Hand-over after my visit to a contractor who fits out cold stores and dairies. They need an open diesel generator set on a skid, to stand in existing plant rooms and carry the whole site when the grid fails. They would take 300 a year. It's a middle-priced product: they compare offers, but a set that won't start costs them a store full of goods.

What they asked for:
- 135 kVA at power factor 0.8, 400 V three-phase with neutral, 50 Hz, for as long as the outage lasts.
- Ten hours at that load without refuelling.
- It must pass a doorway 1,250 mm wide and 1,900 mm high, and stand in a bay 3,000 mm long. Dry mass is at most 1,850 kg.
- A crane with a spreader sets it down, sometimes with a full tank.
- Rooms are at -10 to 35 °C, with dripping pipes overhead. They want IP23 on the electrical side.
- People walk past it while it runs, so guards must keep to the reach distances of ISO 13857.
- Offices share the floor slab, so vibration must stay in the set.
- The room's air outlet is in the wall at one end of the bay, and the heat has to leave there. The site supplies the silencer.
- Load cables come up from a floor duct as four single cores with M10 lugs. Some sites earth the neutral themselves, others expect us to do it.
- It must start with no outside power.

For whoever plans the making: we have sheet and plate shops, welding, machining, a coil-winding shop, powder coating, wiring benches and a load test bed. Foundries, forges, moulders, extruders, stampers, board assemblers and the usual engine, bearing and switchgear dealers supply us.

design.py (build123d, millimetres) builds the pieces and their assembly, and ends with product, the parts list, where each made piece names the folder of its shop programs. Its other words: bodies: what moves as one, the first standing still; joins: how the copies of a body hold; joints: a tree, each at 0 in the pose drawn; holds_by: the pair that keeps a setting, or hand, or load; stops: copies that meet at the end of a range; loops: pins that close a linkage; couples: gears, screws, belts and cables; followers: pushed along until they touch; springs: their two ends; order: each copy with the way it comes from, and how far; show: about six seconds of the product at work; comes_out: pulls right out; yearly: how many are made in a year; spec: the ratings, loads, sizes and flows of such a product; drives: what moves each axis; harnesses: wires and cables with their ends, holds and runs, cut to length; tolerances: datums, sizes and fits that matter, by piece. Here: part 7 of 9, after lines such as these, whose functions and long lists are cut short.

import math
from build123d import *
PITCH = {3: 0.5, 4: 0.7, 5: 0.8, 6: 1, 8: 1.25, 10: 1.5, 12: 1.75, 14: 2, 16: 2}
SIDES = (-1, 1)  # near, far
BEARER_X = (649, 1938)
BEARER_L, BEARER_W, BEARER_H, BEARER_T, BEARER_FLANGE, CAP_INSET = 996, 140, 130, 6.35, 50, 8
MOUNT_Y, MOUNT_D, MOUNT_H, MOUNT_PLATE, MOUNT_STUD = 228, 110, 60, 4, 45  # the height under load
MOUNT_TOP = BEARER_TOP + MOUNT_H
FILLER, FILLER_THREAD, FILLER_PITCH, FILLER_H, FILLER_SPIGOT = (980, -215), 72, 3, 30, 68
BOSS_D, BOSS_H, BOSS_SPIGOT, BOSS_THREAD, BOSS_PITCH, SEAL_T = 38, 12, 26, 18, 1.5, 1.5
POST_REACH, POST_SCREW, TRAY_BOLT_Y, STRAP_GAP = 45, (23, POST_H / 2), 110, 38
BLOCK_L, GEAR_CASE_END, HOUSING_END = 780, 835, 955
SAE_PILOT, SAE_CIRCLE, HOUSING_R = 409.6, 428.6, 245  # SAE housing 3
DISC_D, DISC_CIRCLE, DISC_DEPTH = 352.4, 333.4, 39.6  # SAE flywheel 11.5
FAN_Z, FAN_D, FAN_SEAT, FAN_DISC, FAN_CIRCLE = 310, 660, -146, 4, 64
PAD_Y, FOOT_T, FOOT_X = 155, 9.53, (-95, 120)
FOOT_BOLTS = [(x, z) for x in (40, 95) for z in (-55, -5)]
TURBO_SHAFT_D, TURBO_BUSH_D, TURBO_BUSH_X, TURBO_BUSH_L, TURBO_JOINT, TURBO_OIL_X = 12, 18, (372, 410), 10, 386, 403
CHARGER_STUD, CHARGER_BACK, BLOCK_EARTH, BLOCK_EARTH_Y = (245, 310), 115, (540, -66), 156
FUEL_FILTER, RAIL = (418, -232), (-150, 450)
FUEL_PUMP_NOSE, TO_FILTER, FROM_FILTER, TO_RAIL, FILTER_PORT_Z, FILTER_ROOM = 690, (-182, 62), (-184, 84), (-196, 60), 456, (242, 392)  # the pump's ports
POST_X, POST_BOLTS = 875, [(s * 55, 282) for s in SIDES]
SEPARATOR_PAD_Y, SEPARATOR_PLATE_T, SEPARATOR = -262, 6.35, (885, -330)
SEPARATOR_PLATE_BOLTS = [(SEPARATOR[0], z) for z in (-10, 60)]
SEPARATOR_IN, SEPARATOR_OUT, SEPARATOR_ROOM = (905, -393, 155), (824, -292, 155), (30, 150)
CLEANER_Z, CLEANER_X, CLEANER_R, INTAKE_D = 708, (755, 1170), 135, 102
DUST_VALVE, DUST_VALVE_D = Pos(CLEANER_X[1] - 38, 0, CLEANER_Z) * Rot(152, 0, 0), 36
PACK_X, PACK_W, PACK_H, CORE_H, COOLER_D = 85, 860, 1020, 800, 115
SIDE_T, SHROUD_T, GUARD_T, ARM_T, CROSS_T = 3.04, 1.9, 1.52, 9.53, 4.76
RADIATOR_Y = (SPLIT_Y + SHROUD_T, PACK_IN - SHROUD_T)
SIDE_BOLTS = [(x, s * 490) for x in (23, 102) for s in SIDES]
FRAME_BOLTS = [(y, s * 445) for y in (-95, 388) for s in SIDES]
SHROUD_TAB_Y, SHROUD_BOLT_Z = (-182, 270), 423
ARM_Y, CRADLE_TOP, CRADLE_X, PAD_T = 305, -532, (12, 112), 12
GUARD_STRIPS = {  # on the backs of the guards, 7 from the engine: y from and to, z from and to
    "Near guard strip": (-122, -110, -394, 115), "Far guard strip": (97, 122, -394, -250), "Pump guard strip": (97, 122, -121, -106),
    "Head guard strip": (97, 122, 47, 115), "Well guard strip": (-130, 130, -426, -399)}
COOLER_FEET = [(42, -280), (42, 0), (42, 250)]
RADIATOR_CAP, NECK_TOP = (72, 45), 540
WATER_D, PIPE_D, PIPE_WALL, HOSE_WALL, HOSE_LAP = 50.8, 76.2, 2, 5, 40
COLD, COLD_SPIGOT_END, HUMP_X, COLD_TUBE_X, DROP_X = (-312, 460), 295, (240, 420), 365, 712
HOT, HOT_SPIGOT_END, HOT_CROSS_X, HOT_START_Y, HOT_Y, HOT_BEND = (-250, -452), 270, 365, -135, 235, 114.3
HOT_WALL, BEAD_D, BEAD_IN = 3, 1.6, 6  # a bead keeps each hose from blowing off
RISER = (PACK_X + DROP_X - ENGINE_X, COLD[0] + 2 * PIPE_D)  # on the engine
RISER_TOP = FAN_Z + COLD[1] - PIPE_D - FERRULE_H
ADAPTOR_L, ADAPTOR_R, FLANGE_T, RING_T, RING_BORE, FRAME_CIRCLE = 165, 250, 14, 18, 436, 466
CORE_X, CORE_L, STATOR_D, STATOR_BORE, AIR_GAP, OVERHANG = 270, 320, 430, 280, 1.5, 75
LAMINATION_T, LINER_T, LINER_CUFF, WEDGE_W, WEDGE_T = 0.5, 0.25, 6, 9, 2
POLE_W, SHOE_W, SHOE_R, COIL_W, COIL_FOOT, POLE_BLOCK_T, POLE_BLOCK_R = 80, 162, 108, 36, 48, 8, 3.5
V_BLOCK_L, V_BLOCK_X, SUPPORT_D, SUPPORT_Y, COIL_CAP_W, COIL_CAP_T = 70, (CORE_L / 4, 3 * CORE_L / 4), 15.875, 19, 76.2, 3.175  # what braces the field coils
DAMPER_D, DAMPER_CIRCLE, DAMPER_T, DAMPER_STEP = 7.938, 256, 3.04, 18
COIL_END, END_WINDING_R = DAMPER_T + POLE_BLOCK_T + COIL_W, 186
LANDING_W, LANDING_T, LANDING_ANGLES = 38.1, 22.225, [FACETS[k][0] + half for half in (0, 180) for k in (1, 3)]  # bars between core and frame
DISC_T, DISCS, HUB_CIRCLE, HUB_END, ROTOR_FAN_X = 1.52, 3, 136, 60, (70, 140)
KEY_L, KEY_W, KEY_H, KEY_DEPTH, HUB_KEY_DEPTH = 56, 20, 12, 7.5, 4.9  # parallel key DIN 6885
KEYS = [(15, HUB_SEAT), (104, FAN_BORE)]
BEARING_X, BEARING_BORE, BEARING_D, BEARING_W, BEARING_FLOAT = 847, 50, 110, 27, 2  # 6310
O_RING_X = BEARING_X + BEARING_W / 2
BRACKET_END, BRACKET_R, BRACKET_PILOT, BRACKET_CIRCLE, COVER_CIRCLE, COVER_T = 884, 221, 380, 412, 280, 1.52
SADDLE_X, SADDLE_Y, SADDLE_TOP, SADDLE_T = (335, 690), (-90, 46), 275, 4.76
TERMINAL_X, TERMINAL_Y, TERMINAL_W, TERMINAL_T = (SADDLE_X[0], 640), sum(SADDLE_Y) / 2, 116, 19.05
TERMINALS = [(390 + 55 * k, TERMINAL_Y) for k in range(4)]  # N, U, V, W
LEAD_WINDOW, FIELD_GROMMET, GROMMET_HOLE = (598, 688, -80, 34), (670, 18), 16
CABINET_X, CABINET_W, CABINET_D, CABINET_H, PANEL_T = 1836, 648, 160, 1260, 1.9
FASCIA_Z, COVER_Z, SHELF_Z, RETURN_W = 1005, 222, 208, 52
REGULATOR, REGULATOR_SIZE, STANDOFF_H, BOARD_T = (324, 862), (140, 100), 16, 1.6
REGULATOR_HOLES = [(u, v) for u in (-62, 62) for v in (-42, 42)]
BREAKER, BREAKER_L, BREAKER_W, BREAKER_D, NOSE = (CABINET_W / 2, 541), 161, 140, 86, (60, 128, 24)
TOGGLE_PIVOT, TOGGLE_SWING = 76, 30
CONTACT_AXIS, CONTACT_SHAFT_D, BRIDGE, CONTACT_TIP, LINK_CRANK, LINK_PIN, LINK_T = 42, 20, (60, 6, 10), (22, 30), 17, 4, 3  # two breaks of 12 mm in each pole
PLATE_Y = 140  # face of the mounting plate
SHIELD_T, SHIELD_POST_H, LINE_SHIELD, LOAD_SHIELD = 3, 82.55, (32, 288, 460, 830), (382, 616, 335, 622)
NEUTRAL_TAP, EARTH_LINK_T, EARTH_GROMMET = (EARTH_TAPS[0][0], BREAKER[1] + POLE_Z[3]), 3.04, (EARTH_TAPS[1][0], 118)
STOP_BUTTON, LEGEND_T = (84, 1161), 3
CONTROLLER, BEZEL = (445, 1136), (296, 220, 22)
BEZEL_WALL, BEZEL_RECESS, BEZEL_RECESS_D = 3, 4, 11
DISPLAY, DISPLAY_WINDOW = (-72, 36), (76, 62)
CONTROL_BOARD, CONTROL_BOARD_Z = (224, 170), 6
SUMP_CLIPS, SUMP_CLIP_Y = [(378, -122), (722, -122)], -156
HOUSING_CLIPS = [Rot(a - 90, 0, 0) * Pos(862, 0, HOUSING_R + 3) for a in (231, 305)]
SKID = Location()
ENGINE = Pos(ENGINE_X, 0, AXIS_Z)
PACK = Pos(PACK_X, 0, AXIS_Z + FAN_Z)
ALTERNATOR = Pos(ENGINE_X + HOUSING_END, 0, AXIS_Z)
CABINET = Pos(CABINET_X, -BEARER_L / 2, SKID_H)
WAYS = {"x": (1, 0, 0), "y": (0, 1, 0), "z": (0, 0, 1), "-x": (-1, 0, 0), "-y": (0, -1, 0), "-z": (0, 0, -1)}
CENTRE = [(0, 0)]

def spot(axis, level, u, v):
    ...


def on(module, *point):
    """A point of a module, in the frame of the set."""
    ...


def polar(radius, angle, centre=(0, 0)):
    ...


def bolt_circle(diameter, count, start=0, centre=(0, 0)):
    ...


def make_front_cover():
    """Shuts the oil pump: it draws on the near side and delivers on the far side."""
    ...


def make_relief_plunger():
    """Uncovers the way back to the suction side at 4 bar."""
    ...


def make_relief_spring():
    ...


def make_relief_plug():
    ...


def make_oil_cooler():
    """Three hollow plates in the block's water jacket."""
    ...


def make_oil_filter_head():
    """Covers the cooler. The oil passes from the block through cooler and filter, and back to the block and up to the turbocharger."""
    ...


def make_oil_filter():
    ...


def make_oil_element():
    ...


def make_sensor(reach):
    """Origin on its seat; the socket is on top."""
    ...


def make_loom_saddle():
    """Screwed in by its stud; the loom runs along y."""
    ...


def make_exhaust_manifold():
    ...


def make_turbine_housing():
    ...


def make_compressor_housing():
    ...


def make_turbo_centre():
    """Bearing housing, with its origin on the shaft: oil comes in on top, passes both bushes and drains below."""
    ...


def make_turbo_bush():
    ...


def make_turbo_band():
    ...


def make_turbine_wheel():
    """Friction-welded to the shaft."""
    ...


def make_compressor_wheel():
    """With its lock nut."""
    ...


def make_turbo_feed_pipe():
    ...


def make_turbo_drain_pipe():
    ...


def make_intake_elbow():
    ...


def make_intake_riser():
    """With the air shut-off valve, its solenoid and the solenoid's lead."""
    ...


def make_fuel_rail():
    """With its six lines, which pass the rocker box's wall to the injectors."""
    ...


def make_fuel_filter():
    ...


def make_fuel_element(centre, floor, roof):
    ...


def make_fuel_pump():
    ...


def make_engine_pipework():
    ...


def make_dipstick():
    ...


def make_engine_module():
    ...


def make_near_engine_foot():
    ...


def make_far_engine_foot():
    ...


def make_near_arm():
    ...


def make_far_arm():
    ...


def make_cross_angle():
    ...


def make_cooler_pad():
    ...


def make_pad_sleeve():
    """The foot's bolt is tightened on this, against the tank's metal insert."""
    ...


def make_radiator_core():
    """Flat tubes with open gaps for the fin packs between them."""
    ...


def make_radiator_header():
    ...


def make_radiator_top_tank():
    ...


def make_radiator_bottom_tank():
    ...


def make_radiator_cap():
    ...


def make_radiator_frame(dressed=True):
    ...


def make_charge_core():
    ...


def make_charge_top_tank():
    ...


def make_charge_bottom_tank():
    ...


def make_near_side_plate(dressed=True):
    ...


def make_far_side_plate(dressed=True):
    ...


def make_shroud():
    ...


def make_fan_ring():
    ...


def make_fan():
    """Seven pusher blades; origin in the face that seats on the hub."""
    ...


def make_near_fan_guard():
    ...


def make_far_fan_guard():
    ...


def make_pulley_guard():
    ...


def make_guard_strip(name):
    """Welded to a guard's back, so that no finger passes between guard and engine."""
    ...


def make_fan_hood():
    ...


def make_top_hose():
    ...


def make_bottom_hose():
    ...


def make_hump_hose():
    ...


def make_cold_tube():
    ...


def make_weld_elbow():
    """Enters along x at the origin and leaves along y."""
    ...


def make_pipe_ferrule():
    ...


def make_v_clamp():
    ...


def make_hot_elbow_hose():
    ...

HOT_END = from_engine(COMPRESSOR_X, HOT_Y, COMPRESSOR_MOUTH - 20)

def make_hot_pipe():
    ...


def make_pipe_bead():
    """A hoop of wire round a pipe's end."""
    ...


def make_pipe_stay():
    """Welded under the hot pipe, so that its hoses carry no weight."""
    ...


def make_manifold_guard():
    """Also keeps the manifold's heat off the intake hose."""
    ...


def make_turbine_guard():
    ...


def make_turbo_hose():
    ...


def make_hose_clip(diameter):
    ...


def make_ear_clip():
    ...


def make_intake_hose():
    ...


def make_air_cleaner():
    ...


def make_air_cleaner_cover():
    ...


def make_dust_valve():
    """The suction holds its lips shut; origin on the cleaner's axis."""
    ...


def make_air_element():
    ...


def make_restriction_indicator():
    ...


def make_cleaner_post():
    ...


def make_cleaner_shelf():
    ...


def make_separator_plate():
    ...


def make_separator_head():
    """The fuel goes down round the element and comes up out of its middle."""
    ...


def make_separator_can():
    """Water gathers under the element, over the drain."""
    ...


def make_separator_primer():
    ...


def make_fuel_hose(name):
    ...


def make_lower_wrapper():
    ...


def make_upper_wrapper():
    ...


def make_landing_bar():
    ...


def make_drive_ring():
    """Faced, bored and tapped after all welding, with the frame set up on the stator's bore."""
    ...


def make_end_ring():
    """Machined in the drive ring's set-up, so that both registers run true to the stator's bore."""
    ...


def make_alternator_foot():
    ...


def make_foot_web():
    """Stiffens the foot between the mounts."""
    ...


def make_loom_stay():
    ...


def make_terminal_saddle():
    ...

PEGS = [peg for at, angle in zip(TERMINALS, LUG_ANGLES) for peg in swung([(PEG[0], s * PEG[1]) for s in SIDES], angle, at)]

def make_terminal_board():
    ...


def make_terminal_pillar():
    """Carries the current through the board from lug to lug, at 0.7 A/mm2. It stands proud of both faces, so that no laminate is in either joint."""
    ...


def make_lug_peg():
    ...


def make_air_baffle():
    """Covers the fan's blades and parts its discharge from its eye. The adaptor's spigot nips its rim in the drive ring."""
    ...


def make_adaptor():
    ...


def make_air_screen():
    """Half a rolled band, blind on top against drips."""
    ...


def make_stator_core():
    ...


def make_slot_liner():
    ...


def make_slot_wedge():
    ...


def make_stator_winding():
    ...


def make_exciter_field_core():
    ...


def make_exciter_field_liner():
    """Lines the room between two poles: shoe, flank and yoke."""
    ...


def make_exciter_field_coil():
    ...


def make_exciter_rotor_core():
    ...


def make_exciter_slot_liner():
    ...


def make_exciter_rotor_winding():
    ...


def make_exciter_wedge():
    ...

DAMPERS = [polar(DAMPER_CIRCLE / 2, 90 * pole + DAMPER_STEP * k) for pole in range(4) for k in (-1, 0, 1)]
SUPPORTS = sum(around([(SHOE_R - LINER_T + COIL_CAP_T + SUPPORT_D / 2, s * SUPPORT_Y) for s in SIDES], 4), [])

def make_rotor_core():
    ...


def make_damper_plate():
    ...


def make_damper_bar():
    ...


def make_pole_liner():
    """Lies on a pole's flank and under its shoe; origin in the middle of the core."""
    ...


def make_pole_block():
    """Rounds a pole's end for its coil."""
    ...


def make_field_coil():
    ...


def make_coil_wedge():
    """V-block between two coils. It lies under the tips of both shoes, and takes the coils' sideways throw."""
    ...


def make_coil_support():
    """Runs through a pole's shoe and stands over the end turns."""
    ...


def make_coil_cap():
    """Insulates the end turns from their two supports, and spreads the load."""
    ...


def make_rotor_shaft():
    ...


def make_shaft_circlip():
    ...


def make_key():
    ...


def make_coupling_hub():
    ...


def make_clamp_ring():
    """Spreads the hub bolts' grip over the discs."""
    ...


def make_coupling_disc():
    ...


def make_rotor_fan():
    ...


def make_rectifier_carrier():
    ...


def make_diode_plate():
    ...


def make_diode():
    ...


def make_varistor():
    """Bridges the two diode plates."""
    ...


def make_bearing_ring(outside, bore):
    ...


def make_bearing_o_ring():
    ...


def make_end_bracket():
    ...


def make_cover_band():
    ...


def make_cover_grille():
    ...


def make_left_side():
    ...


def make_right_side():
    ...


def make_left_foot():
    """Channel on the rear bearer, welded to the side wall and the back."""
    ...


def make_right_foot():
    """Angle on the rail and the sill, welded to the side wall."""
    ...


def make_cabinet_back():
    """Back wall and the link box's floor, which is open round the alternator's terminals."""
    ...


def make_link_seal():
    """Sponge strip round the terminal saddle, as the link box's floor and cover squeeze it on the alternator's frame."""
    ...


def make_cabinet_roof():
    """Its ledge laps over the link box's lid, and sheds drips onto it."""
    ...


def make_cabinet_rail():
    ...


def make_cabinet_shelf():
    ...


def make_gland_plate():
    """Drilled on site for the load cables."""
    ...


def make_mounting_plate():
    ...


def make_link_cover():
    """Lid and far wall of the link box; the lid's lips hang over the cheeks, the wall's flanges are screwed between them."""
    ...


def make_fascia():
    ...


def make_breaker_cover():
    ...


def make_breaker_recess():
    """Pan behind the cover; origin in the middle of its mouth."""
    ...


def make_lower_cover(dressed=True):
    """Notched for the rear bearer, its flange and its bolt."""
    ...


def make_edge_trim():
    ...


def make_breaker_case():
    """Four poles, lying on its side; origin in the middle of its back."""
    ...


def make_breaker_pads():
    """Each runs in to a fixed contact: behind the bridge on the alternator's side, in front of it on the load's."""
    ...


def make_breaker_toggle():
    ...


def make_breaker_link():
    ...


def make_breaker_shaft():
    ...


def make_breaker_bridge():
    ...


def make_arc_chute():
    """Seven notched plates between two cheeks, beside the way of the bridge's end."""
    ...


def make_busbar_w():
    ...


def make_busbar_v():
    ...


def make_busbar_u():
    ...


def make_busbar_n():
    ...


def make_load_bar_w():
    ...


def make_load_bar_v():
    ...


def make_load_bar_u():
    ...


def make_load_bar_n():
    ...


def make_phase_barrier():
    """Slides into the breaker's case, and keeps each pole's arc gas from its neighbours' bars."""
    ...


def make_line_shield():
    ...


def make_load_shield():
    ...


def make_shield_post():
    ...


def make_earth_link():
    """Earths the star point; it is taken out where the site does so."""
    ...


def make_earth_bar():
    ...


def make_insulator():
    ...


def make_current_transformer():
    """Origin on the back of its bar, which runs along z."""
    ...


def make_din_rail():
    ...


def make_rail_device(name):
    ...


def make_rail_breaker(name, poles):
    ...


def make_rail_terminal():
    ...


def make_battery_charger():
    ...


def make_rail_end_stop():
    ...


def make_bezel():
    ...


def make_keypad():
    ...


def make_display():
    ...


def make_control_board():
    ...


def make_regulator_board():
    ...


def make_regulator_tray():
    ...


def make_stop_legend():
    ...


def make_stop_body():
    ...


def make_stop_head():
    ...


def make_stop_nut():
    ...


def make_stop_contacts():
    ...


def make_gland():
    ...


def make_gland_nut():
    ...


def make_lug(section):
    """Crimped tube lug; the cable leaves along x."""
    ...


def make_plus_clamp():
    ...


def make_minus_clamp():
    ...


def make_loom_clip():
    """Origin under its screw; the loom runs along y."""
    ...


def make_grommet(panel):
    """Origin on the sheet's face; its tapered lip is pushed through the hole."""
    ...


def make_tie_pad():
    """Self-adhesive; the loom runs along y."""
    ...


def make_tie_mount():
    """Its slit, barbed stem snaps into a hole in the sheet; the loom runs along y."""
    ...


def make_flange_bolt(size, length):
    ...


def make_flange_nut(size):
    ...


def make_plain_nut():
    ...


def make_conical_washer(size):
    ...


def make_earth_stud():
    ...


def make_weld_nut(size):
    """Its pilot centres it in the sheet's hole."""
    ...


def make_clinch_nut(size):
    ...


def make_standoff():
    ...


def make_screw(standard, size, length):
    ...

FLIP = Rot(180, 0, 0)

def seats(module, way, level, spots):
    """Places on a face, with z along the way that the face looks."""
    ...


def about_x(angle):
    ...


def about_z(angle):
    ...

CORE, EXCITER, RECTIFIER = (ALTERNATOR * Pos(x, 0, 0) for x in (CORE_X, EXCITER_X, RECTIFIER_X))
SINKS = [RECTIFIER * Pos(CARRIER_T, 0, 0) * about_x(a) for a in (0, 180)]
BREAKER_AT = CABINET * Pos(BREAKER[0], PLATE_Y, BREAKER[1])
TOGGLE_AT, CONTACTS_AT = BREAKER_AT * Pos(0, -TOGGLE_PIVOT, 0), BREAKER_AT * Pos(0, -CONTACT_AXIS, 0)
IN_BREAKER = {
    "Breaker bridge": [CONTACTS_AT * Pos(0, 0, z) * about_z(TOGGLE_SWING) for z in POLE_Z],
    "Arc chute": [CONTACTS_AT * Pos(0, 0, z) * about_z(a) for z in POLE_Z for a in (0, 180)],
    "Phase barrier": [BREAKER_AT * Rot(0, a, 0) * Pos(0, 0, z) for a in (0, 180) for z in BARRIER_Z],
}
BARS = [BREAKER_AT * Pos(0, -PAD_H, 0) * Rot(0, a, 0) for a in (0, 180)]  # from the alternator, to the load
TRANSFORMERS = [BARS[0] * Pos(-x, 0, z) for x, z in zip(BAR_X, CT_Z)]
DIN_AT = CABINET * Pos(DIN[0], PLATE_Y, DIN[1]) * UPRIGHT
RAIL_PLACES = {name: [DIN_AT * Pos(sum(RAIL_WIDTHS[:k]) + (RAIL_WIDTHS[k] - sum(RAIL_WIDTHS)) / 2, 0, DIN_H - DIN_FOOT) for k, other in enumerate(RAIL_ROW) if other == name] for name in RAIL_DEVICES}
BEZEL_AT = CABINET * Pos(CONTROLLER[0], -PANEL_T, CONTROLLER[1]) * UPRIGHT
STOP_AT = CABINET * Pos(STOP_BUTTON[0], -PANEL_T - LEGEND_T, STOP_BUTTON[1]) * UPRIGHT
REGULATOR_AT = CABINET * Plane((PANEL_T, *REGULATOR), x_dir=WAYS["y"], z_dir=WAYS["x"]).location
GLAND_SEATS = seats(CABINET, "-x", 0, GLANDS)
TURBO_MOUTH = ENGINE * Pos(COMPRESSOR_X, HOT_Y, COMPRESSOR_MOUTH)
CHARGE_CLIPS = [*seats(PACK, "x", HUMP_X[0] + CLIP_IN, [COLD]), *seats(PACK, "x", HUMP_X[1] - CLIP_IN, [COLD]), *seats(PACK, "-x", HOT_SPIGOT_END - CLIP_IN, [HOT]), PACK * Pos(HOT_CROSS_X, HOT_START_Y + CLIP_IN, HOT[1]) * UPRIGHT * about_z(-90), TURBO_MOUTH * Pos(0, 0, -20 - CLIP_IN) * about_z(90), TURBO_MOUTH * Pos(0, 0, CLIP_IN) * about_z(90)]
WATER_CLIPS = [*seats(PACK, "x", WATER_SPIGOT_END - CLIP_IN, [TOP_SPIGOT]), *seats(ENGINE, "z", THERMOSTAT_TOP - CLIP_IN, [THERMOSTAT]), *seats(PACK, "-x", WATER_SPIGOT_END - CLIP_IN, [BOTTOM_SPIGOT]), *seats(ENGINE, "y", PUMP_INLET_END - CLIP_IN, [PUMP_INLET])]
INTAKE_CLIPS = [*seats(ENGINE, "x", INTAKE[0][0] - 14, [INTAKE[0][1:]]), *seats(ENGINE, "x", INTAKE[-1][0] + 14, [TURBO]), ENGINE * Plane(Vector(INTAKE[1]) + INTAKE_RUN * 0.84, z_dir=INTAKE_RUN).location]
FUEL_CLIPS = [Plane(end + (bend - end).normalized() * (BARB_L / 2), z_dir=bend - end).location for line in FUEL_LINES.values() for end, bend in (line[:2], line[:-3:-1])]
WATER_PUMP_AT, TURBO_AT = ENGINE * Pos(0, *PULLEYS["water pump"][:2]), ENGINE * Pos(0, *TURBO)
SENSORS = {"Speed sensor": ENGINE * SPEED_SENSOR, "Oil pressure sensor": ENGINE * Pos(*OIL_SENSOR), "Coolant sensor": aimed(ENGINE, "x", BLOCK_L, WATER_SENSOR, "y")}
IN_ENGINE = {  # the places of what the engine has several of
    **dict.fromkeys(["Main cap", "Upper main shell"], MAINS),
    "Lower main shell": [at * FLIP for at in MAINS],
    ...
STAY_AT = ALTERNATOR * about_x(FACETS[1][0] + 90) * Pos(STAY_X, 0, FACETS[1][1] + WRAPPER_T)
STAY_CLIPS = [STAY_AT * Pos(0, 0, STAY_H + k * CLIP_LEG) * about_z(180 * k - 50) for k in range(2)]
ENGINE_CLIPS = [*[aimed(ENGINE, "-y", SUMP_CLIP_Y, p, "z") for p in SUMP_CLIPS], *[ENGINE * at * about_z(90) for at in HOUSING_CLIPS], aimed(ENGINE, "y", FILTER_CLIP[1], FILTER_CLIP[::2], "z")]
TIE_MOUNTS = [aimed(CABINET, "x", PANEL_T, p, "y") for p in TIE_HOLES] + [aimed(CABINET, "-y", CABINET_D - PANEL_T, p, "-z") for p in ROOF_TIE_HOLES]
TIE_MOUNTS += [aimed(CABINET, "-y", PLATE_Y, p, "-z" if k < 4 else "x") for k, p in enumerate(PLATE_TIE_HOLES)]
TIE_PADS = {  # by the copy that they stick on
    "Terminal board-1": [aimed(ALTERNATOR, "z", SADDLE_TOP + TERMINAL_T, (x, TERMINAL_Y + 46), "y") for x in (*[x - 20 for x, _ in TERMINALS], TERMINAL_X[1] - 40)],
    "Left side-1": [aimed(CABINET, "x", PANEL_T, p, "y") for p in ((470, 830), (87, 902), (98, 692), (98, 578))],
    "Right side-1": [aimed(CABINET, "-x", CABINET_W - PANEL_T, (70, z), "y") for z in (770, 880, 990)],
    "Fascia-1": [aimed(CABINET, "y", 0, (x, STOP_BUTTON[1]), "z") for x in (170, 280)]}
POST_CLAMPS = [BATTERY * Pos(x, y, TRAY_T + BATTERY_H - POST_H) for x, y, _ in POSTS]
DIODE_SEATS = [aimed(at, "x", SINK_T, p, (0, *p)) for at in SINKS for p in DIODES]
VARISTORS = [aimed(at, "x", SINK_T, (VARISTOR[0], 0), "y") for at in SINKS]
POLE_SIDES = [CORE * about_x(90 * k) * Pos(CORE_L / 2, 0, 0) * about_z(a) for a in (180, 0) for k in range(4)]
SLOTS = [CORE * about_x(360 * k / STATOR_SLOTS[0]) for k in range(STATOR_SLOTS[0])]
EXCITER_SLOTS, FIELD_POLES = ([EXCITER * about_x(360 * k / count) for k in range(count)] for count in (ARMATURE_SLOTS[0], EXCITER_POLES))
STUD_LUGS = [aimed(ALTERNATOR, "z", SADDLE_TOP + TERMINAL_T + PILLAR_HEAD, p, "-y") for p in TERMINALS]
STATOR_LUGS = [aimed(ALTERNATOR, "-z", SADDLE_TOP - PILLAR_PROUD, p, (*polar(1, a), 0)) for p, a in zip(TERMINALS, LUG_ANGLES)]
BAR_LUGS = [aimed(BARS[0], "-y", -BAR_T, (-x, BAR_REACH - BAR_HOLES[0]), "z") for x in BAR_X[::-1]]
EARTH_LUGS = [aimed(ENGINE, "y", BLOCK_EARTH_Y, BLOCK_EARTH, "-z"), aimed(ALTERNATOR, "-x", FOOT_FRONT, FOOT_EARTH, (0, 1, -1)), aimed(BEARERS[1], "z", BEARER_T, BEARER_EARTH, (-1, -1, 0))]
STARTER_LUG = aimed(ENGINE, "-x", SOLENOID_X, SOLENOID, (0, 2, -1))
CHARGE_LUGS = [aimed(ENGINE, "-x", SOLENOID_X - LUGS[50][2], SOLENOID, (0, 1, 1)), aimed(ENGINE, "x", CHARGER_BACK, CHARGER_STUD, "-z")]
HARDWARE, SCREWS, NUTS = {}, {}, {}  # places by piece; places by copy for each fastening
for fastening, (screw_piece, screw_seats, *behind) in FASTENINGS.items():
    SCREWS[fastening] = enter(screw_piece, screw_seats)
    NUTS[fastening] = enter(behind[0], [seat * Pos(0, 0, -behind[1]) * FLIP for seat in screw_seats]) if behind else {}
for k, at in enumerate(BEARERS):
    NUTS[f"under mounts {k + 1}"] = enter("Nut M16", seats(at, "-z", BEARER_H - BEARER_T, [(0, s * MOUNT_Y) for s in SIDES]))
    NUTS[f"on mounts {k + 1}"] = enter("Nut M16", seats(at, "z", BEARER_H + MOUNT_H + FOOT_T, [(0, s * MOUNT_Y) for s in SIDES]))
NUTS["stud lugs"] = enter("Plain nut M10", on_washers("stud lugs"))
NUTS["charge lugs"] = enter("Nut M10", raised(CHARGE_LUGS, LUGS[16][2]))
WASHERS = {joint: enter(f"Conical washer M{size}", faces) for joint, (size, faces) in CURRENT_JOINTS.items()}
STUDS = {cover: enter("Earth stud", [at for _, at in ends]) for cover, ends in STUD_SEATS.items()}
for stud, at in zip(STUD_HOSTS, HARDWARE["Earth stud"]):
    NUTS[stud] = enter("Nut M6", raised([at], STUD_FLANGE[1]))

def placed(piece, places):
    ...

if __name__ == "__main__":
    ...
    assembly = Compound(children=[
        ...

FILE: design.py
        ENGINE * make_front_cover(),  # Front cover-1
        *placed(make_screw("ISO4762", 8, 20), IN_ENGINE["Front cover screw"]),  # Front cover screw
        ENGINE * make_relief_plunger(),  # Relief plunger-1
        ENGINE * make_relief_spring(),  # Relief spring-1
        ENGINE * make_relief_plug(),  # Relief plug-1
        ENGINE * make_oil_cooler(),  # Oil cooler-1
        ENGINE * make_oil_filter_head(),  # Oil filter head-1
        ENGINE * make_oil_filter(),  # Oil filter-1
        ENGINE * make_oil_element(),  # Oil element-1
        ENGINE * make_exhaust_manifold(),  # Exhaust manifold-1
        ENGINE * make_turbine_housing(),  # Turbine housing-1
        ENGINE * make_compressor_housing(),  # Compressor housing-1
        TURBO_AT * make_turbo_centre(),  # Turbo centre-1
        TURBO_AT * make_turbine_wheel(),  # Turbine wheel-1
        TURBO_AT * make_compressor_wheel(),  # Compressor wheel-1
        *placed(make_turbo_bush(), IN_ENGINE["Turbo bush"]),  # Turbo bush
        TURBO_AT * Pos(TURBO_JOINT, 0, 0) * make_turbo_band(),  # Turbo band-1
        ENGINE * make_turbo_feed_pipe(),  # Turbo feed pipe-1
        ENGINE * make_turbo_drain_pipe(),  # Turbo drain pipe-1
        ENGINE * make_intake_elbow(),  # Intake elbow-1
        ENGINE * make_intake_riser(),  # Intake riser-1
        ENGINE * make_fuel_rail(),  # Fuel rail-1
        ENGINE * make_fuel_filter(),  # Fuel filter-1
        ENGINE * make_fuel_element(FUEL_FILTER, *FILTER_ROOM),  # Fuel element-1
        ENGINE * make_fuel_pump(),  # Fuel pump-1
        ENGINE * make_engine_pipework(),  # Engine pipework-1
        ENGINE * make_dipstick(),  # Dipstick-1
        ENGINE * make_engine_module(),  # Engine module-1
        SENSORS["Speed sensor"] * make_sensor(49),  # Speed sensor-1
        SENSORS["Oil pressure sensor"] * make_sensor(12),  # Oil pressure sensor-1
        SENSORS["Coolant sensor"] * make_sensor(26),  # Coolant sensor-1
        *placed(make_loom_saddle(), IN_ENGINE["Loom saddle"]),  # Loom saddle
        ENGINE * make_near_engine_foot(),  # Near engine foot-1
        ENGINE * make_far_engine_foot(),  # Far engine foot-1

        ENGINE * Pos(FAN_SEAT, 0, FAN_Z) * make_fan(),  # Fan-1
        PACK * make_near_arm(),  # Near arm-1
        PACK * make_far_arm(),  # Far arm-1
        PACK * make_cross_angle(),  # Cross angle-1
        *placed(make_cooler_pad(), seats(PACK, "z", CRADLE_TOP, COOLER_FEET)),  # Cooler pad
        *placed(make_pad_sleeve(), seats(PACK, "z", CRADLE_TOP, COOLER_FEET)),  # Pad sleeve
        PACK * make_radiator_core(),  # Radiator core-1
        PACK * Pos(0, 0, CORE_H / 2 + 6) * make_radiator_header(),  # Radiator top header-1
        PACK * Pos(0, 0, -CORE_H / 2 - 6) * make_radiator_header(),  # Radiator bottom header-1
        PACK * make_radiator_top_tank(),  # Radiator top tank-1
        PACK * make_radiator_bottom_tank(),  # Radiator bottom tank-1
        PACK * Pos(*RADIATOR_CAP, NECK_TOP) * make_radiator_cap(),  # Radiator cap-1
        PACK * make_radiator_frame(),  # Radiator frame-1
        PACK * make_charge_core(),  # Charge core-1
        PACK * make_charge_top_tank(),  # Charge top tank-1
        PACK * make_charge_bottom_tank(),  # Charge bottom tank-1
        PACK * make_shroud(),  # Shroud-1
        PACK * make_fan_ring(),  # Fan ring-1
        PACK * make_near_side_plate(),  # Near side plate-1
        PACK * make_far_side_plate(),  # Far side plate-1
        PACK * make_near_fan_guard(),  # Near fan guard-1
        PACK * make_far_fan_guard(),  # Far fan guard-1
        PACK * make_fan_hood(),  # Fan hood-1
        PACK * make_pulley_guard(),  # Pulley guard-1
        PACK * make_guard_strip("Near guard strip"),  # Near guard strip-1
        PACK * make_guard_strip("Far guard strip"),  # Far guard strip-1
        PACK * make_guard_strip("Pump guard strip"),  # Pump guard strip-1
        PACK * make_guard_strip("Head guard strip"),  # Head guard strip-1
        PACK * make_guard_strip("Well guard strip"),  # Well guard strip-1
        PACK * make_top_hose(),  # Top hose-1
        PACK * make_bottom_hose(),  # Bottom hose-1
        PACK * Pos(HUMP_X[0], *COLD) * make_hump_hose(),  # Hump hose-1
        PACK * Pos(COLD_TUBE_X, *COLD) * make_cold_tube(),  # Cold tube-1
        *placed(make_weld_elbow(), [PACK * Pos(DROP_X - PIPE_D, *COLD), PACK * Plane((DROP_X, COLD[0] + PIPE_D, COLD[1]), x_dir=WAYS["y"], z_dir=WAYS["-x"]).location]),  # Weld elbow
        ENGINE * Pos(*RISER, RISER_TOP) * make_pipe_ferrule(),  # Pipe ferrule-1
        ENGINE * Pos(*RISER, RISER_TOP) * make_v_clamp(),  # V clamp-1
        PACK * make_hot_elbow_hose(),  # Hot elbow hose-1
        PACK * make_hot_pipe(),  # Hot pipe-1
        *placed(make_pipe_bead(), [*seats(PACK, "y", HOT_START_Y + BEAD_IN, [(HOT_CROSS_X, HOT[1])]), *seats(PACK, "z", HOT_END[2] - BEAD_IN, [HOT_END[:2]])]),  # Hot pipe bead
        *placed(make_pipe_bead(), seats(PACK, "x", COLD_TUBE_X + BEAD_IN, [COLD])),  # Cold tube bead
        ENGINE * make_pipe_stay(),  # Pipe stay-1
        ENGINE * make_manifold_guard(),  # Manifold guard-1
        ENGINE * make_turbine_guard(),  # Turbine guard-1
        TURBO_MOUTH * make_turbo_hose(),  # Turbo hose-1
        ENGINE * make_intake_hose(),  # Intake hose-1
        ENGINE * make_cleaner_post(),  # Cleaner post-1
        ENGINE * make_cleaner_shelf(),  # Cleaner shelf-1
        ENGINE * make_air_cleaner(),  # Air cleaner-1
        ENGINE * make_air_cleaner_cover(),  # Air cleaner cover-1
        ENGINE * DUST_VALVE * make_dust_valve(),  # Dust valve-1
        ENGINE * make_air_element(),  # Air element-1
        ENGINE * Pos(CLEANER_X[0] - 6, 0, CLEANER_Z) * make_restriction_indicator(),  # Restriction indicator-1
        ENGINE * make_separator_plate(),  # Separator plate-1
        ENGINE * make_separator_head(),  # Separator head-1
        ENGINE * make_separator_can(),  # Separator can-1
        ENGINE * make_fuel_element(SEPARATOR, *SEPARATOR_ROOM),  # Separator element-1
        ENGINE * make_separator_primer(),  # Separator primer-1
        SKID * make_fuel_hose("Suction hose"),  # Suction hose-1
        SKID * make_fuel_hose("Return hose"),  # Return hose-1
        SKID * make_fuel_hose("Feed hose"),  # Feed hose-1
        *placed(make_hose_clip(PIPE_D + 2 * HOSE_WALL), CHARGE_CLIPS),  # Charge clip
        *placed(make_hose_clip(WATER_D + 2 * HOSE_WALL), WATER_CLIPS),  # Water clip
        *placed(make_hose_clip(INTAKE_D + 2 * HOSE_WALL), INTAKE_CLIPS),  # Intake clip
        *placed(make_ear_clip(), FUEL_CLIPS),  # Fuel clip

        ALTERNATOR * make_lower_wrapper(),  # Lower wrapper-1
        ALTERNATOR * make_upper_wrapper(),  # Upper wrapper-1
        *placed(make_landing_bar(), [ALTERNATOR * about_x(a) for a in LANDING_ANGLES]),  # Landing bar
        ALTERNATOR * make_drive_ring(),  # Drive ring-1
        ALTERNATOR * make_end_ring(),  # End ring-1
        ALTERNATOR * make_alternator_foot(),  # Alternator foot-1
        Pos(BEARER_X[1], 0, MOUNT_TOP) * make_foot_web(),  # Foot web-1
        STAY_AT * make_loom_stay(),  # Loom stay-1
        ALTERNATOR * make_terminal_saddle(),  # Terminal saddle-1
        ALTERNATOR * make_terminal_board(),  # Terminal board-1
        *placed(make_terminal_pillar(), seats(ALTERNATOR, "z", SADDLE_TOP + TERMINAL_T, TERMINALS)),  # Terminal pillar
        *placed(make_lug_peg(), seats(ALTERNATOR, "z", SADDLE_TOP, PEGS)),  # Lug peg
        ALTERNATOR * make_link_seal(),  # Link seal-1
        ALTERNATOR * make_air_baffle(),  # Air baffle-1
        ALTERNATOR * make_adaptor(),  # Adaptor-1
        *placed(make_air_screen(), [ALTERNATOR, ALTERNATOR * Pos(ADAPTOR_L, 0, 0) * about_z(180)]),  # Air screen
        CORE * make_stator_core(),  # Stator core-1
        CORE * make_stator_winding(),  # Stator winding-1
        *placed(make_slot_liner(), SLOTS),  # Slot liner
        *placed(make_slot_wedge(), SLOTS),  # Slot wedge
        ALTERNATOR * make_rotor_shaft(),  # Rotor shaft-1
        CORE * make_rotor_core(),  # Rotor core-1
        *placed(make_damper_plate(), [CORE * Pos(x, 0, 0) for x in (-DAMPER_T, CORE_L)]),  # Damper plate
        *placed(make_damper_bar(), [CORE * Pos(0, *p) for p in DAMPERS]),  # Damper bar
        *placed(make_pole_liner(), POLE_SIDES),  # Pole liner
        *placed(make_pole_block(), [at * Pos((CORE_L + POLE_BLOCK_T) / 2 + DAMPER_T, 0, 0) for at in POLE_SIDES]),  # Pole block
        *placed(make_field_coil(), [CORE * about_x(90 * k) for k in range(4)]),  # Field coil
        *placed(make_coil_wedge(), [CORE * about_x(90 * k) * Pos(x, 0, 0) for x in V_BLOCK_X for k in range(4)]),  # Coil wedge
        *placed(make_coil_cap(), [at * Pos((CORE_L - COIL_W) / 2 + COIL_END, 0, SHOE_R - LINER_T) for at in POLE_SIDES]),  # Coil cap
        *placed(make_coil_support(), [CORE * Pos(0, *p) for p in SUPPORTS]),  # Coil support
        *placed(make_key(), [ALTERNATOR * Pos(x, 0, seat / 2 - KEY_DEPTH) for x, seat in KEYS]),  # Key
        ALTERNATOR * make_rotor_fan(),  # Rotor fan-1
        ALTERNATOR * make_coupling_hub(),  # Coupling hub-1
        *placed(make_coupling_disc(), [ALTERNATOR * Pos(k * DISC_T - DISC_DEPTH, 0, 0) for k in range(DISCS)]),  # Coupling disc
        ALTERNATOR * Pos(-DISC_DEPTH, 0, 0) * make_clamp_ring(),  # Clamp ring-1
        EXCITER * make_exciter_rotor_core(),  # Exciter rotor core-1
        EXCITER * make_exciter_rotor_winding(),  # Exciter rotor winding-1
        *placed(make_exciter_slot_liner(), EXCITER_SLOTS),  # Exciter slot liner
        *placed(make_exciter_wedge(), EXCITER_SLOTS),  # Exciter wedge
        EXCITER * make_exciter_field_core(),  # Exciter field core-1
        *placed(make_exciter_field_liner(), FIELD_POLES),  # Exciter field liner
        *placed(make_exciter_field_coil(), FIELD_POLES),  # Exciter field coil
        RECTIFIER * make_rectifier_carrier(),  # Rectifier carrier-1
        *placed(make_diode_plate(), SINKS),  # Diode plate
        *placed(make_diode(), DIODE_SEATS[:3]),  # Forward diode
        *placed(make_diode(), DIODE_SEATS[3:]),  # Reverse diode
        *placed(make_varistor(), VARISTORS),  # Varistor
        *placed(make_bearing_ring(69.2, BEARING_BORE), seats(ALTERNATOR, "x", BEARING_X, CENTRE)),  # Bearing inner ring
        *placed(make_bearing_ring(BEARING_D, 69.8), seats(ALTERNATOR, "x", BEARING_X, CENTRE)),  # Bearing outer ring
        *placed(make_shaft_circlip(), seats(ALTERNATOR, "x", BEARING_X + BEARING_W, CENTRE)),  # Shaft circlip
        *placed(make_bearing_o_ring(), seats(ALTERNATOR, "x", O_RING_X, CENTRE)),  # Bearing O-ring
        ALTERNATOR * make_end_bracket(),  # End bracket-1
        ALTERNATOR * make_cover_band(),  # Cover band-1
        ALTERNATOR * Pos(BRACKET_END, 0, 0) * make_cover_grille(),  # Cover grille-1

        CABINET * make_left_side(),  # Left side-1
        CABINET * make_right_side(),  # Right side-1
        CABINET * Pos(0, 0, BEARER_H) * make_left_foot(),  # Left foot-1
        CABINET * make_right_foot(),  # Right foot-1
        CABINET * make_cabinet_back(),  # Cabinet back-1
        CABINET * make_cabinet_roof(),  # Cabinet roof-1
        CABINET * make_cabinet_rail(),  # Cabinet rail-1
        CABINET * make_cabinet_shelf(),  # Cabinet shelf-1
        CABINET * make_mounting_plate(),  # Mounting plate-1
        CABINET * Pos(0, 0, SHELF_Z) * make_gland_plate(),  # Gland plate-1
        CABINET * make_link_cover(),  # Link cover-1
        CABINET * make_fascia(),  # Fascia-1
        CABINET * make_breaker_cover(),  # Breaker cover-1
        CABINET * Pos(BREAKER[0], 0, BREAKER[1]) * make_breaker_recess(),  # Breaker recess-1
        CABINET * make_lower_cover(),  # Lower cover-1
        CABINET * make_edge_trim(),  # Edge trim-1
        BREAKER_AT * make_breaker_case(),  # Breaker case-1
        BREAKER_AT * make_breaker_pads(),  # Breaker pads-1
        TOGGLE_AT * about_z(TOGGLE_SWING / 2) * make_breaker_toggle(),  # Breaker toggle-1
        TOGGLE_AT * Pos(*polar(LINK_CRANK, TOGGLE_SWING / 2)) * make_breaker_link(),  # Breaker link-1
        CONTACTS_AT * about_z(TOGGLE_SWING / 2) * make_breaker_shaft(),  # Breaker shaft-1
        *placed(make_breaker_bridge(), IN_BREAKER["Breaker bridge"]),  # Breaker bridge
        *placed(make_arc_chute(), IN_BREAKER["Arc chute"]),  # Arc chute
        *placed(make_phase_barrier(), IN_BREAKER["Phase barrier"]),  # Phase barrier
        BARS[0] * make_busbar_w(),  # Busbar W-1
        BARS[0] * make_busbar_v(),  # Busbar V-1
        BARS[0] * make_busbar_u(),  # Busbar U-1
        BARS[0] * make_busbar_n(),  # Busbar N-1
        BARS[1] * make_load_bar_w(),  # Load bar W-1
        BARS[1] * make_load_bar_v(),  # Load bar V-1
        BARS[1] * make_load_bar_u(),  # Load bar U-1
        BARS[1] * make_load_bar_n(),  # Load bar N-1
        CABINET * Pos(0, PLATE_Y - SHIELD_POST_H, 0) * make_line_shield(),  # Line shield-1
        CABINET * Pos(0, PLATE_Y - SHIELD_POST_H, 0) * make_load_shield(),  # Load shield-1
        *placed(make_insulator(), HARDWARE["Insulator"]),  # Insulator
        *placed(make_shield_post(), HARDWARE["Shield post"]),  # Shield post
        *placed(make_current_transformer(), TRANSFORMERS),  # Current transformer
        CABINET * Pos(0, PLATE_Y, 0) * make_earth_bar(),  # Earth bar-1
        CABINET * make_earth_link(),  # Earth link-1
        DIN_AT * make_din_rail(),  # Device rail-1
        *placed(make_rail_end_stop(), RAIL_PLACES["Rail end stop"]),  # Rail end stop
        *placed(make_rail_breaker("Sensing breaker", 3), RAIL_PLACES["Sensing breaker"]),  # Sensing breaker
        *placed(make_rail_breaker("Supply breaker", 1), RAIL_PLACES["Supply breaker"]),  # Supply breaker
        *placed(make_rail_device("Relay"), RAIL_PLACES["Relay"]),  # Relay
        *placed(make_battery_charger(), RAIL_PLACES["Battery charger"]),  # Battery charger
        *placed(make_rail_terminal(), RAIL_PLACES["Rail terminal"]),  # Rail terminal
        REGULATOR_AT * make_regulator_tray(),  # Regulator tray-1
        *placed(make_standoff(), [REGULATOR_AT * Pos(u, v, 0) for u, v in REGULATOR_HOLES]),  # Standoff
        REGULATOR_AT * Pos(0, 0, STANDOFF_H) * make_regulator_board(),  # Regulator board-1
        BEZEL_AT * make_bezel(),  # Bezel-1
        BEZEL_AT * Pos(0, 0, BEZEL[2]) * make_keypad(),  # Keypad-1
        BEZEL_AT * Pos(*DISPLAY, BEZEL[2] - BEZEL_WALL) * make_display(),  # Display-1
        BEZEL_AT * Pos(0, 0, CONTROL_BOARD_Z) * FLIP * make_control_board(),  # Control board-1
        STOP_AT * make_stop_legend(),  # Stop legend-1
        STOP_AT * make_stop_body(),  # Stop button body-1
        STOP_AT * make_stop_head(),  # Stop button head-1
        STOP_AT * Pos(0, 0, 2 - LEGEND_T - PANEL_T) * make_stop_nut(),  # Stop button nut-1
        STOP_AT * make_stop_contacts(),  # Stop button contacts-1
        *placed(make_gland(), GLAND_SEATS),  # Gland
        *placed(make_gland_nut(), [at * Pos(0, 0, -PANEL_T) * FLIP for at in GLAND_SEATS]),  # Gland nut
        *placed(make_tie_mount(), TIE_MOUNTS),  # Tie mount
        *placed(make_tie_pad(), sum(TIE_PADS.values(), [])),  # Tie pad
        ALTERNATOR * Pos(*FIELD_GROMMET, SADDLE_TOP) * make_grommet(SADDLE_T),  # Saddle grommet-1
        CABINET * Pos(*EARTH_GROMMET, SHELF_Z) * make_grommet(PANEL_T),  # Shelf grommet-1
        *placed(make_loom_clip(), STAY_CLIPS + ENGINE_CLIPS),  # Loom clip
        *placed(make_lug(95), STUD_LUGS + BAR_LUGS),  # Power lug
        *placed(make_lug(70), STATOR_LUGS),  # Stator lug
        *placed(make_lug(50), [*EARTH_LUGS, STARTER_LUG]),  # Cable lug
        *placed(make_lug(16), CHARGE_LUGS),  # Charge lug
        POST_CLAMPS[0] * make_plus_clamp(),  # Plus clamp-1
        POST_CLAMPS[1] * make_minus_clamp(),  # Minus clamp-1

        *placed(make_flange_bolt(6, 12), HARDWARE["Cover screw"]),  # Cover screw
        *placed(make_flange_bolt(10, 25), HARDWARE["End plate bolt"]),  # End plate bolt
        *placed(make_flange_bolt(10, 25), HARDWARE["Black bolt M10x25"]),  # Black bolt M10x25
        *placed(make_flange_bolt(8, 12), HARDWARE["Stainless bolt M8x12"]),  # Stainless bolt M8x12
        *placed(make_flange_bolt(6, 12), HARDWARE["Bolt M6x12"]),  # Bolt M6x12
        *placed(make_flange_bolt(6, 16), HARDWARE["Bolt M6x16"]),  # Bolt M6x16
        *placed(make_flange_bolt(6, 20), HARDWARE["Bolt M6x20"]),  # Bolt M6x20
        *placed(make_flange_bolt(8, 16), HARDWARE["Bolt M8x16"]),  # Bolt M8x16
        *placed(make_flange_bolt(8, 20), HARDWARE["Bolt M8x20"]),  # Bolt M8x20
        *placed(make_flange_bolt(8, 30), HARDWARE["Bolt M8x30"]),  # Bolt M8x30
        *placed(make_flange_bolt(8, 60), HARDWARE["Bolt M8x60"]),  # Bolt M8x60
        *placed(make_flange_bolt(10, 20), HARDWARE["Bolt M10x20"]),  # Bolt M10x20
        *placed(make_flange_bolt(10, 25), HARDWARE["Bolt M10x25"]),  # Bolt M10x25
        *placed(make_flange_bolt(10, 30), HARDWARE["Bolt M10x30"]),  # Bolt M10x30
        *placed(make_flange_bolt(10, 40), HARDWARE["Bolt M10x40"]),  # Bolt M10x40
        *placed(make_flange_bolt(10, 60), HARDWARE["Bolt M10x60"]),  # Bolt M10x60
        *placed(make_flange_bolt(12, 30), HARDWARE["Bolt M12x30"]),  # Bolt M12x30
        *placed(make_screw("ISO4762", 5, 25), HARDWARE["Cap screw M5x25"]),  # Cap screw M5x25
        *placed(make_screw("ISO4762", 8, 16), HARDWARE["Cap screw M8x16"]),  # Cap screw M8x16
        *placed(make_screw("ISO4762", 10, 25), HARDWARE["Cap screw M10x25"]),  # Cap screw M10x25
        *placed(make_screw("ISO7045", 3, 20), HARDWARE["Pan screw M3x20"]),  # Pan screw M3x20
        *placed(make_screw("ISO7045", 4, 10), HARDWARE["Pan screw M4x10"]),  # Pan screw M4x10
        *placed(make_screw("ISO7045", 5, 12), HARDWARE["Pan screw M5x12"]),  # Pan screw M5x12
        *placed(make_screw("TAPPING", 2.9, 9.5), HARDWARE["Tapping screw"]),  # Tapping screw
        *placed(make_earth_stud(), HARDWARE["Earth stud"]),  # Earth stud
        *placed(make_conical_washer(8), HARDWARE["Conical washer M8"]),  # Conical washer M8
        *placed(make_conical_washer(10), HARDWARE["Conical washer M10"]),  # Conical washer M10
        *placed(make_plain_nut(), HARDWARE["Plain nut M10"]),  # Plain nut M10
        *placed(make_flange_nut(6), HARDWARE["Nut M6"]),  # Nut M6
        *placed(make_flange_nut(8), HARDWARE["Nut M8"]),  # Nut M8
        *placed(make_flange_nut(10), HARDWARE["Nut M10"]),  # Nut M10
        *placed(make_flange_nut(12), HARDWARE["Nut M12"]),  # Nut M12
        *placed(make_flange_nut(16), HARDWARE["Nut M16"]),  # Nut M16
        *placed(make_weld_nut(6), HARDWARE["Weld nut M6"]),  # Weld nut M6
        *placed(make_weld_nut(8), HARDWARE["Weld nut M8"]),  # Weld nut M8
        *placed(make_weld_nut(10), HARDWARE["Weld nut M10"]),  # Weld nut M10
        *placed(make_clinch_nut(5), HARDWARE["Clinch nut M5"]),  # Clinch nut M5
        *placed(make_clinch_nut(6), HARDWARE["Clinch nut M6"]),  # Clinch nut M6
    ])


# ======== Product

GREEN, BLACK, GREY = "#149a74 paint", "#2b2a2c paint", "#4a484b paint"
S235, DC01, LAMINATION = "mild steel S235", "steel DC01", "electrical steel M400-50A"
DIESEL = "diesel engine, 6 cylinders, 6.7 litres, turbocharged, 135 kW at 1500 rpm, SAE 3 / 11.5, 12 V"
RADIATOR = "radiator 800 x 530 x 82, brazed aluminium, with 1 bar cap"
CLEANER = "air cleaner 270, paper element, outlet 102, with restriction indicator"
WATER_TRAP = "fuel filter and water separator with hand primer, 340 l/h"
MOUNT = "captive anti-vibration mount 110 x 60 M16, 400 kg, two studs 45 mm"
MCCB = "moulded-case breaker 4-pole 250 A 36 kA"
STOP = "emergency stop button 22 mm, 40 mm head, twist release, 2 NC"


def made(material, finish, *names):
    return {name: {"folder": name.lower().replace(" ", "_"), "material": material, "finish": finish} for name in names}


def bought(name, material, finish, grams, *threads, **more):
    return {"bought": name, "material": material, "finish": finish, "grams": grams, **({"threads": sum(threads, [])} if threads else {}), **more}


def thread(size, axis, start, end, spots=CENTRE, male=False, pitch=None):
    return [{"male": male, "d": size, "pitch": pitch or PITCH[size], "from": spot(axis, start, *p), "to": spot(axis, end, *p)} for p in spots]


def flange_bolt(size, length, finish="zinc steel"):
    grams = round(0.0062 * size**2 * (length + 2.6 * size), 1)
    return bought(f"hex flange bolt M{size} x {length}, class 8.8, zinc plated, DIN 6921", "steel, class 8.8", finish, grams, thread(size, "z", -2 * PITCH[size], -length, male=True))


def cooler_threads(side):
    ends = lambda spots: [p for p in spots if p[1] * side > 0]
    return thread(8, "x", SHROUD_T, 23, ends(FRAME_BOLTS)) + thread(8, "x", COOLER_D, COOLER_D - 21, [(SHROUD_TAB_Y[1], side * SHROUD_BOLT_Z)]) + thread(8, "y", RADIATOR_Y[1], RADIATOR_Y[1] - 20, ends(SIDE_BOLTS))


PIECES = {
    **made(S235, GREEN, "Near rail", "Far rail", "Rib", "Lifting rib", "End rib", "Skid floor", "Skid end wall", "Floor bearer", "Cabinet sill", "End plate", "Front bearer", "Rear bearer", "Bearer cap"),
    **made(S235, GREEN, "Tank shell", "Tank front end", "Tank rear end", "Tank top", "Tank foot", "Tank lug", "Tank boss", "Filler neck", "Sender flange"),
    **made(S235, "steel", "Baffle", "Landing bar"),
    **made(S235, "zinc steel", "Clamp ring"),
    **made("rubber NBR", "black rubber", "Sender gasket"),
    **made("stainless steel 304", "stainless steel", "Earth boss"),
    **made(S235, BLACK, "Battery tray", "Battery strap", "Near engine foot", "Far engine foot", "Near arm", "Far arm", "Cross angle", "Near side plate", "Far side plate", "Hot pipe", "Hot pipe bead", "Pipe stay", *GUARD_STRIPS),
    **made(DC01, BLACK, "Radiator frame", "Shroud", "Fan ring", "Near fan guard", "Far fan guard", "Fan hood", "Pulley guard"),
    **made("aluminium A356", "aluminium", "Charge top tank", "Charge bottom tank", "Rotor fan"),
    **made("aluminium 6061-T6", "aluminium", "Cold tube", "Pipe ferrule", "Diode plate"),
    **made(S235, GREEN, "Cleaner post", "Cleaner shelf", "Separator plate", "Lower wrapper", "Upper wrapper", "Drive ring", "End ring", "Alternator foot", "Foot web", "Loom stay", "Terminal saddle", "Left foot", "Right foot"),
    **made("cast iron", GREEN, "Adaptor", "End bracket"),
    **made(DC01, GREEN, "Air screen", "Air baffle", "Cover band", "Cover grille"),
    **made(LAMINATION, "steel", "Stator core", "Rotor core", "Exciter field core", "Exciter rotor core"),
    **made("copper winding", "copper", "Stator winding", "Field coil", "Exciter field coil", "Exciter rotor winding"),
    **made("copper ETP", "copper", "Damper plate", "Damper bar"),
    **made("steel C45", "steel", "Rotor shaft", "Coupling hub", "Coupling disc", "Coil support"),
    **made("G10 laminate", "#b9b077 plastic", "Terminal board", "Rectifier carrier", "Slot wedge", "Pole block", "Coil wedge", "Coil cap", "Exciter wedge", "Lug peg"),
    **made("aramid paper", "#e9dfc2 plastic", "Slot liner", "Pole liner", "Exciter slot liner", "Exciter field liner"),
    **made(DC01, GREEN, "Left side", "Right side", "Cabinet back", "Cabinet roof", "Cabinet rail", "Cabinet shelf", "Mounting plate", "Link cover", "Breaker cover", "Breaker recess", "Lower cover"),
    **made(DC01, GREY, "Fascia"),
    **made("galvanised steel DX51D", "zinc steel", "Regulator tray"),
    **made("aluminium 5052-H32", "aluminium", "Gland plate", "Cold tube bead"),
    **made("copper ETP", "tin", "Busbar W", "Busbar V", "Busbar U", "Busbar N", "Load bar W", "Load bar V", "Load bar U", "Load bar N", "Earth bar", "Earth link", "Terminal pillar"),
    **made("PC V0", "clear", "Line shield", "Load shield"),
    **made("ABS", "black plastic", "Bezel"),
    **made("FR4", "green", "Control board", "Regulator board"),
    **made("stainless steel 304", "stainless steel", "Manifold guard", "Turbine guard"),

    "Mount lower plate": bought(MOUNT, "zinc steel", "zinc steel", 660, thread(16, "z", 0, -MOUNT_STUD, male=True)),
    "Mount rubber": bought(MOUNT, "rubber, 55 shore a", "black", 265, flexible=True),
    "Mount upper plate": bought(MOUNT, "zinc steel", "zinc steel", 480, thread(16, "z", 0, -MOUNT_STUD, male=True)),
    "Standpipe": bought("fuel standpipe M18 x 1.5, hose 10, tube 12", "brass", "brass", 210, thread(BOSS_THREAD, "z", 0, -12, male=True, pitch=BOSS_PITCH)),
    "Sealing ring": bought("flat sealing ring DIN 7603 18 x 24 x 1.5, copper, for M18", "copper, annealed", "copper", 2.57),
    "Tank plug": bought("hexagon screw plug DIN 910 M18 x 1.5", "steel", GREEN, 55, thread(BOSS_THREAD, "z", 0, -12, male=True, pitch=BOSS_PITCH)),
    "Filler cap": bought("vented fuel cap 72 x 3 with gasket", "PA6", "black plastic", 120, thread(FILLER_THREAD, "z", 0, -14, pitch=FILLER_PITCH)),
    "Level sender": bought("fuel level sender 250 long, five-hole flange, 10 to 180 ohm", "stainless steel", GREEN, 280),
    "Battery": bought("lead-acid starter battery 12 V 100 Ah 850 A, case 353 x 175 x 190", "PP and lead", "black plastic", 24000),
    "Strap spacer": bought(f"steel distance tube 16 x 8.4, {STRAP_GAP} long", "zinc steel", "zinc steel", 43),

    "Engine block": bought(DIESEL, "cast iron", GREEN, 144000, thread(10, "y", BLOCK_EARTH_Y, BLOCK_EARTH_Y - 22, [BLOCK_EARTH]), *[thread(12, "y", s * PAD_Y, s * (PAD_Y - 26), FOOT_BOLTS) for s in SIDES]),
    "Cylinder head": bought(DIESEL, "cast iron", GREEN, 52000),
    "Rocker cover": bought(DIESEL, "aluminium", GREEN, 6000),
    "Sump": bought(DIESEL, "steel", GREEN, 9000, thread(6, "y", SUMP_CLIP_Y, SUMP_CLIP_Y + 14, SUMP_CLIPS)),
    "Gear housing": bought(DIESEL, "aluminium", GREEN, 14000),
    "Flywheel housing": bought(DIESEL, "aluminium", GREEN, 20000, thread(10, "x", HOUSING_END, HOUSING_END - 24, bolt_circle(SAE_CIRCLE, 12, 15)), thread(12, "x", POST_X, POST_X - 28, POST_BOLTS), thread(10, "y", SEPARATOR_PAD_Y, SEPARATOR_PAD_Y + 22, SEPARATOR_PLATE_BOLTS),
                               [{"male": False, "d": 6, "pitch": PITCH[6], "from": at.position, "to": on(at, 0, 0, -14)} for at in HOUSING_CLIPS]),
    "Crankshaft": bought(DIESEL, "steel", "steel", 58000),
    "Crank gear": bought(DIESEL, "steel", "steel", 450),
    "Flywheel": bought(DIESEL, "cast iron", "steel", 36000, thread(10, "x", HOUSING_END - DISC_DEPTH, HOUSING_END - DISC_DEPTH - 24, bolt_circle(DISC_CIRCLE, 8))),
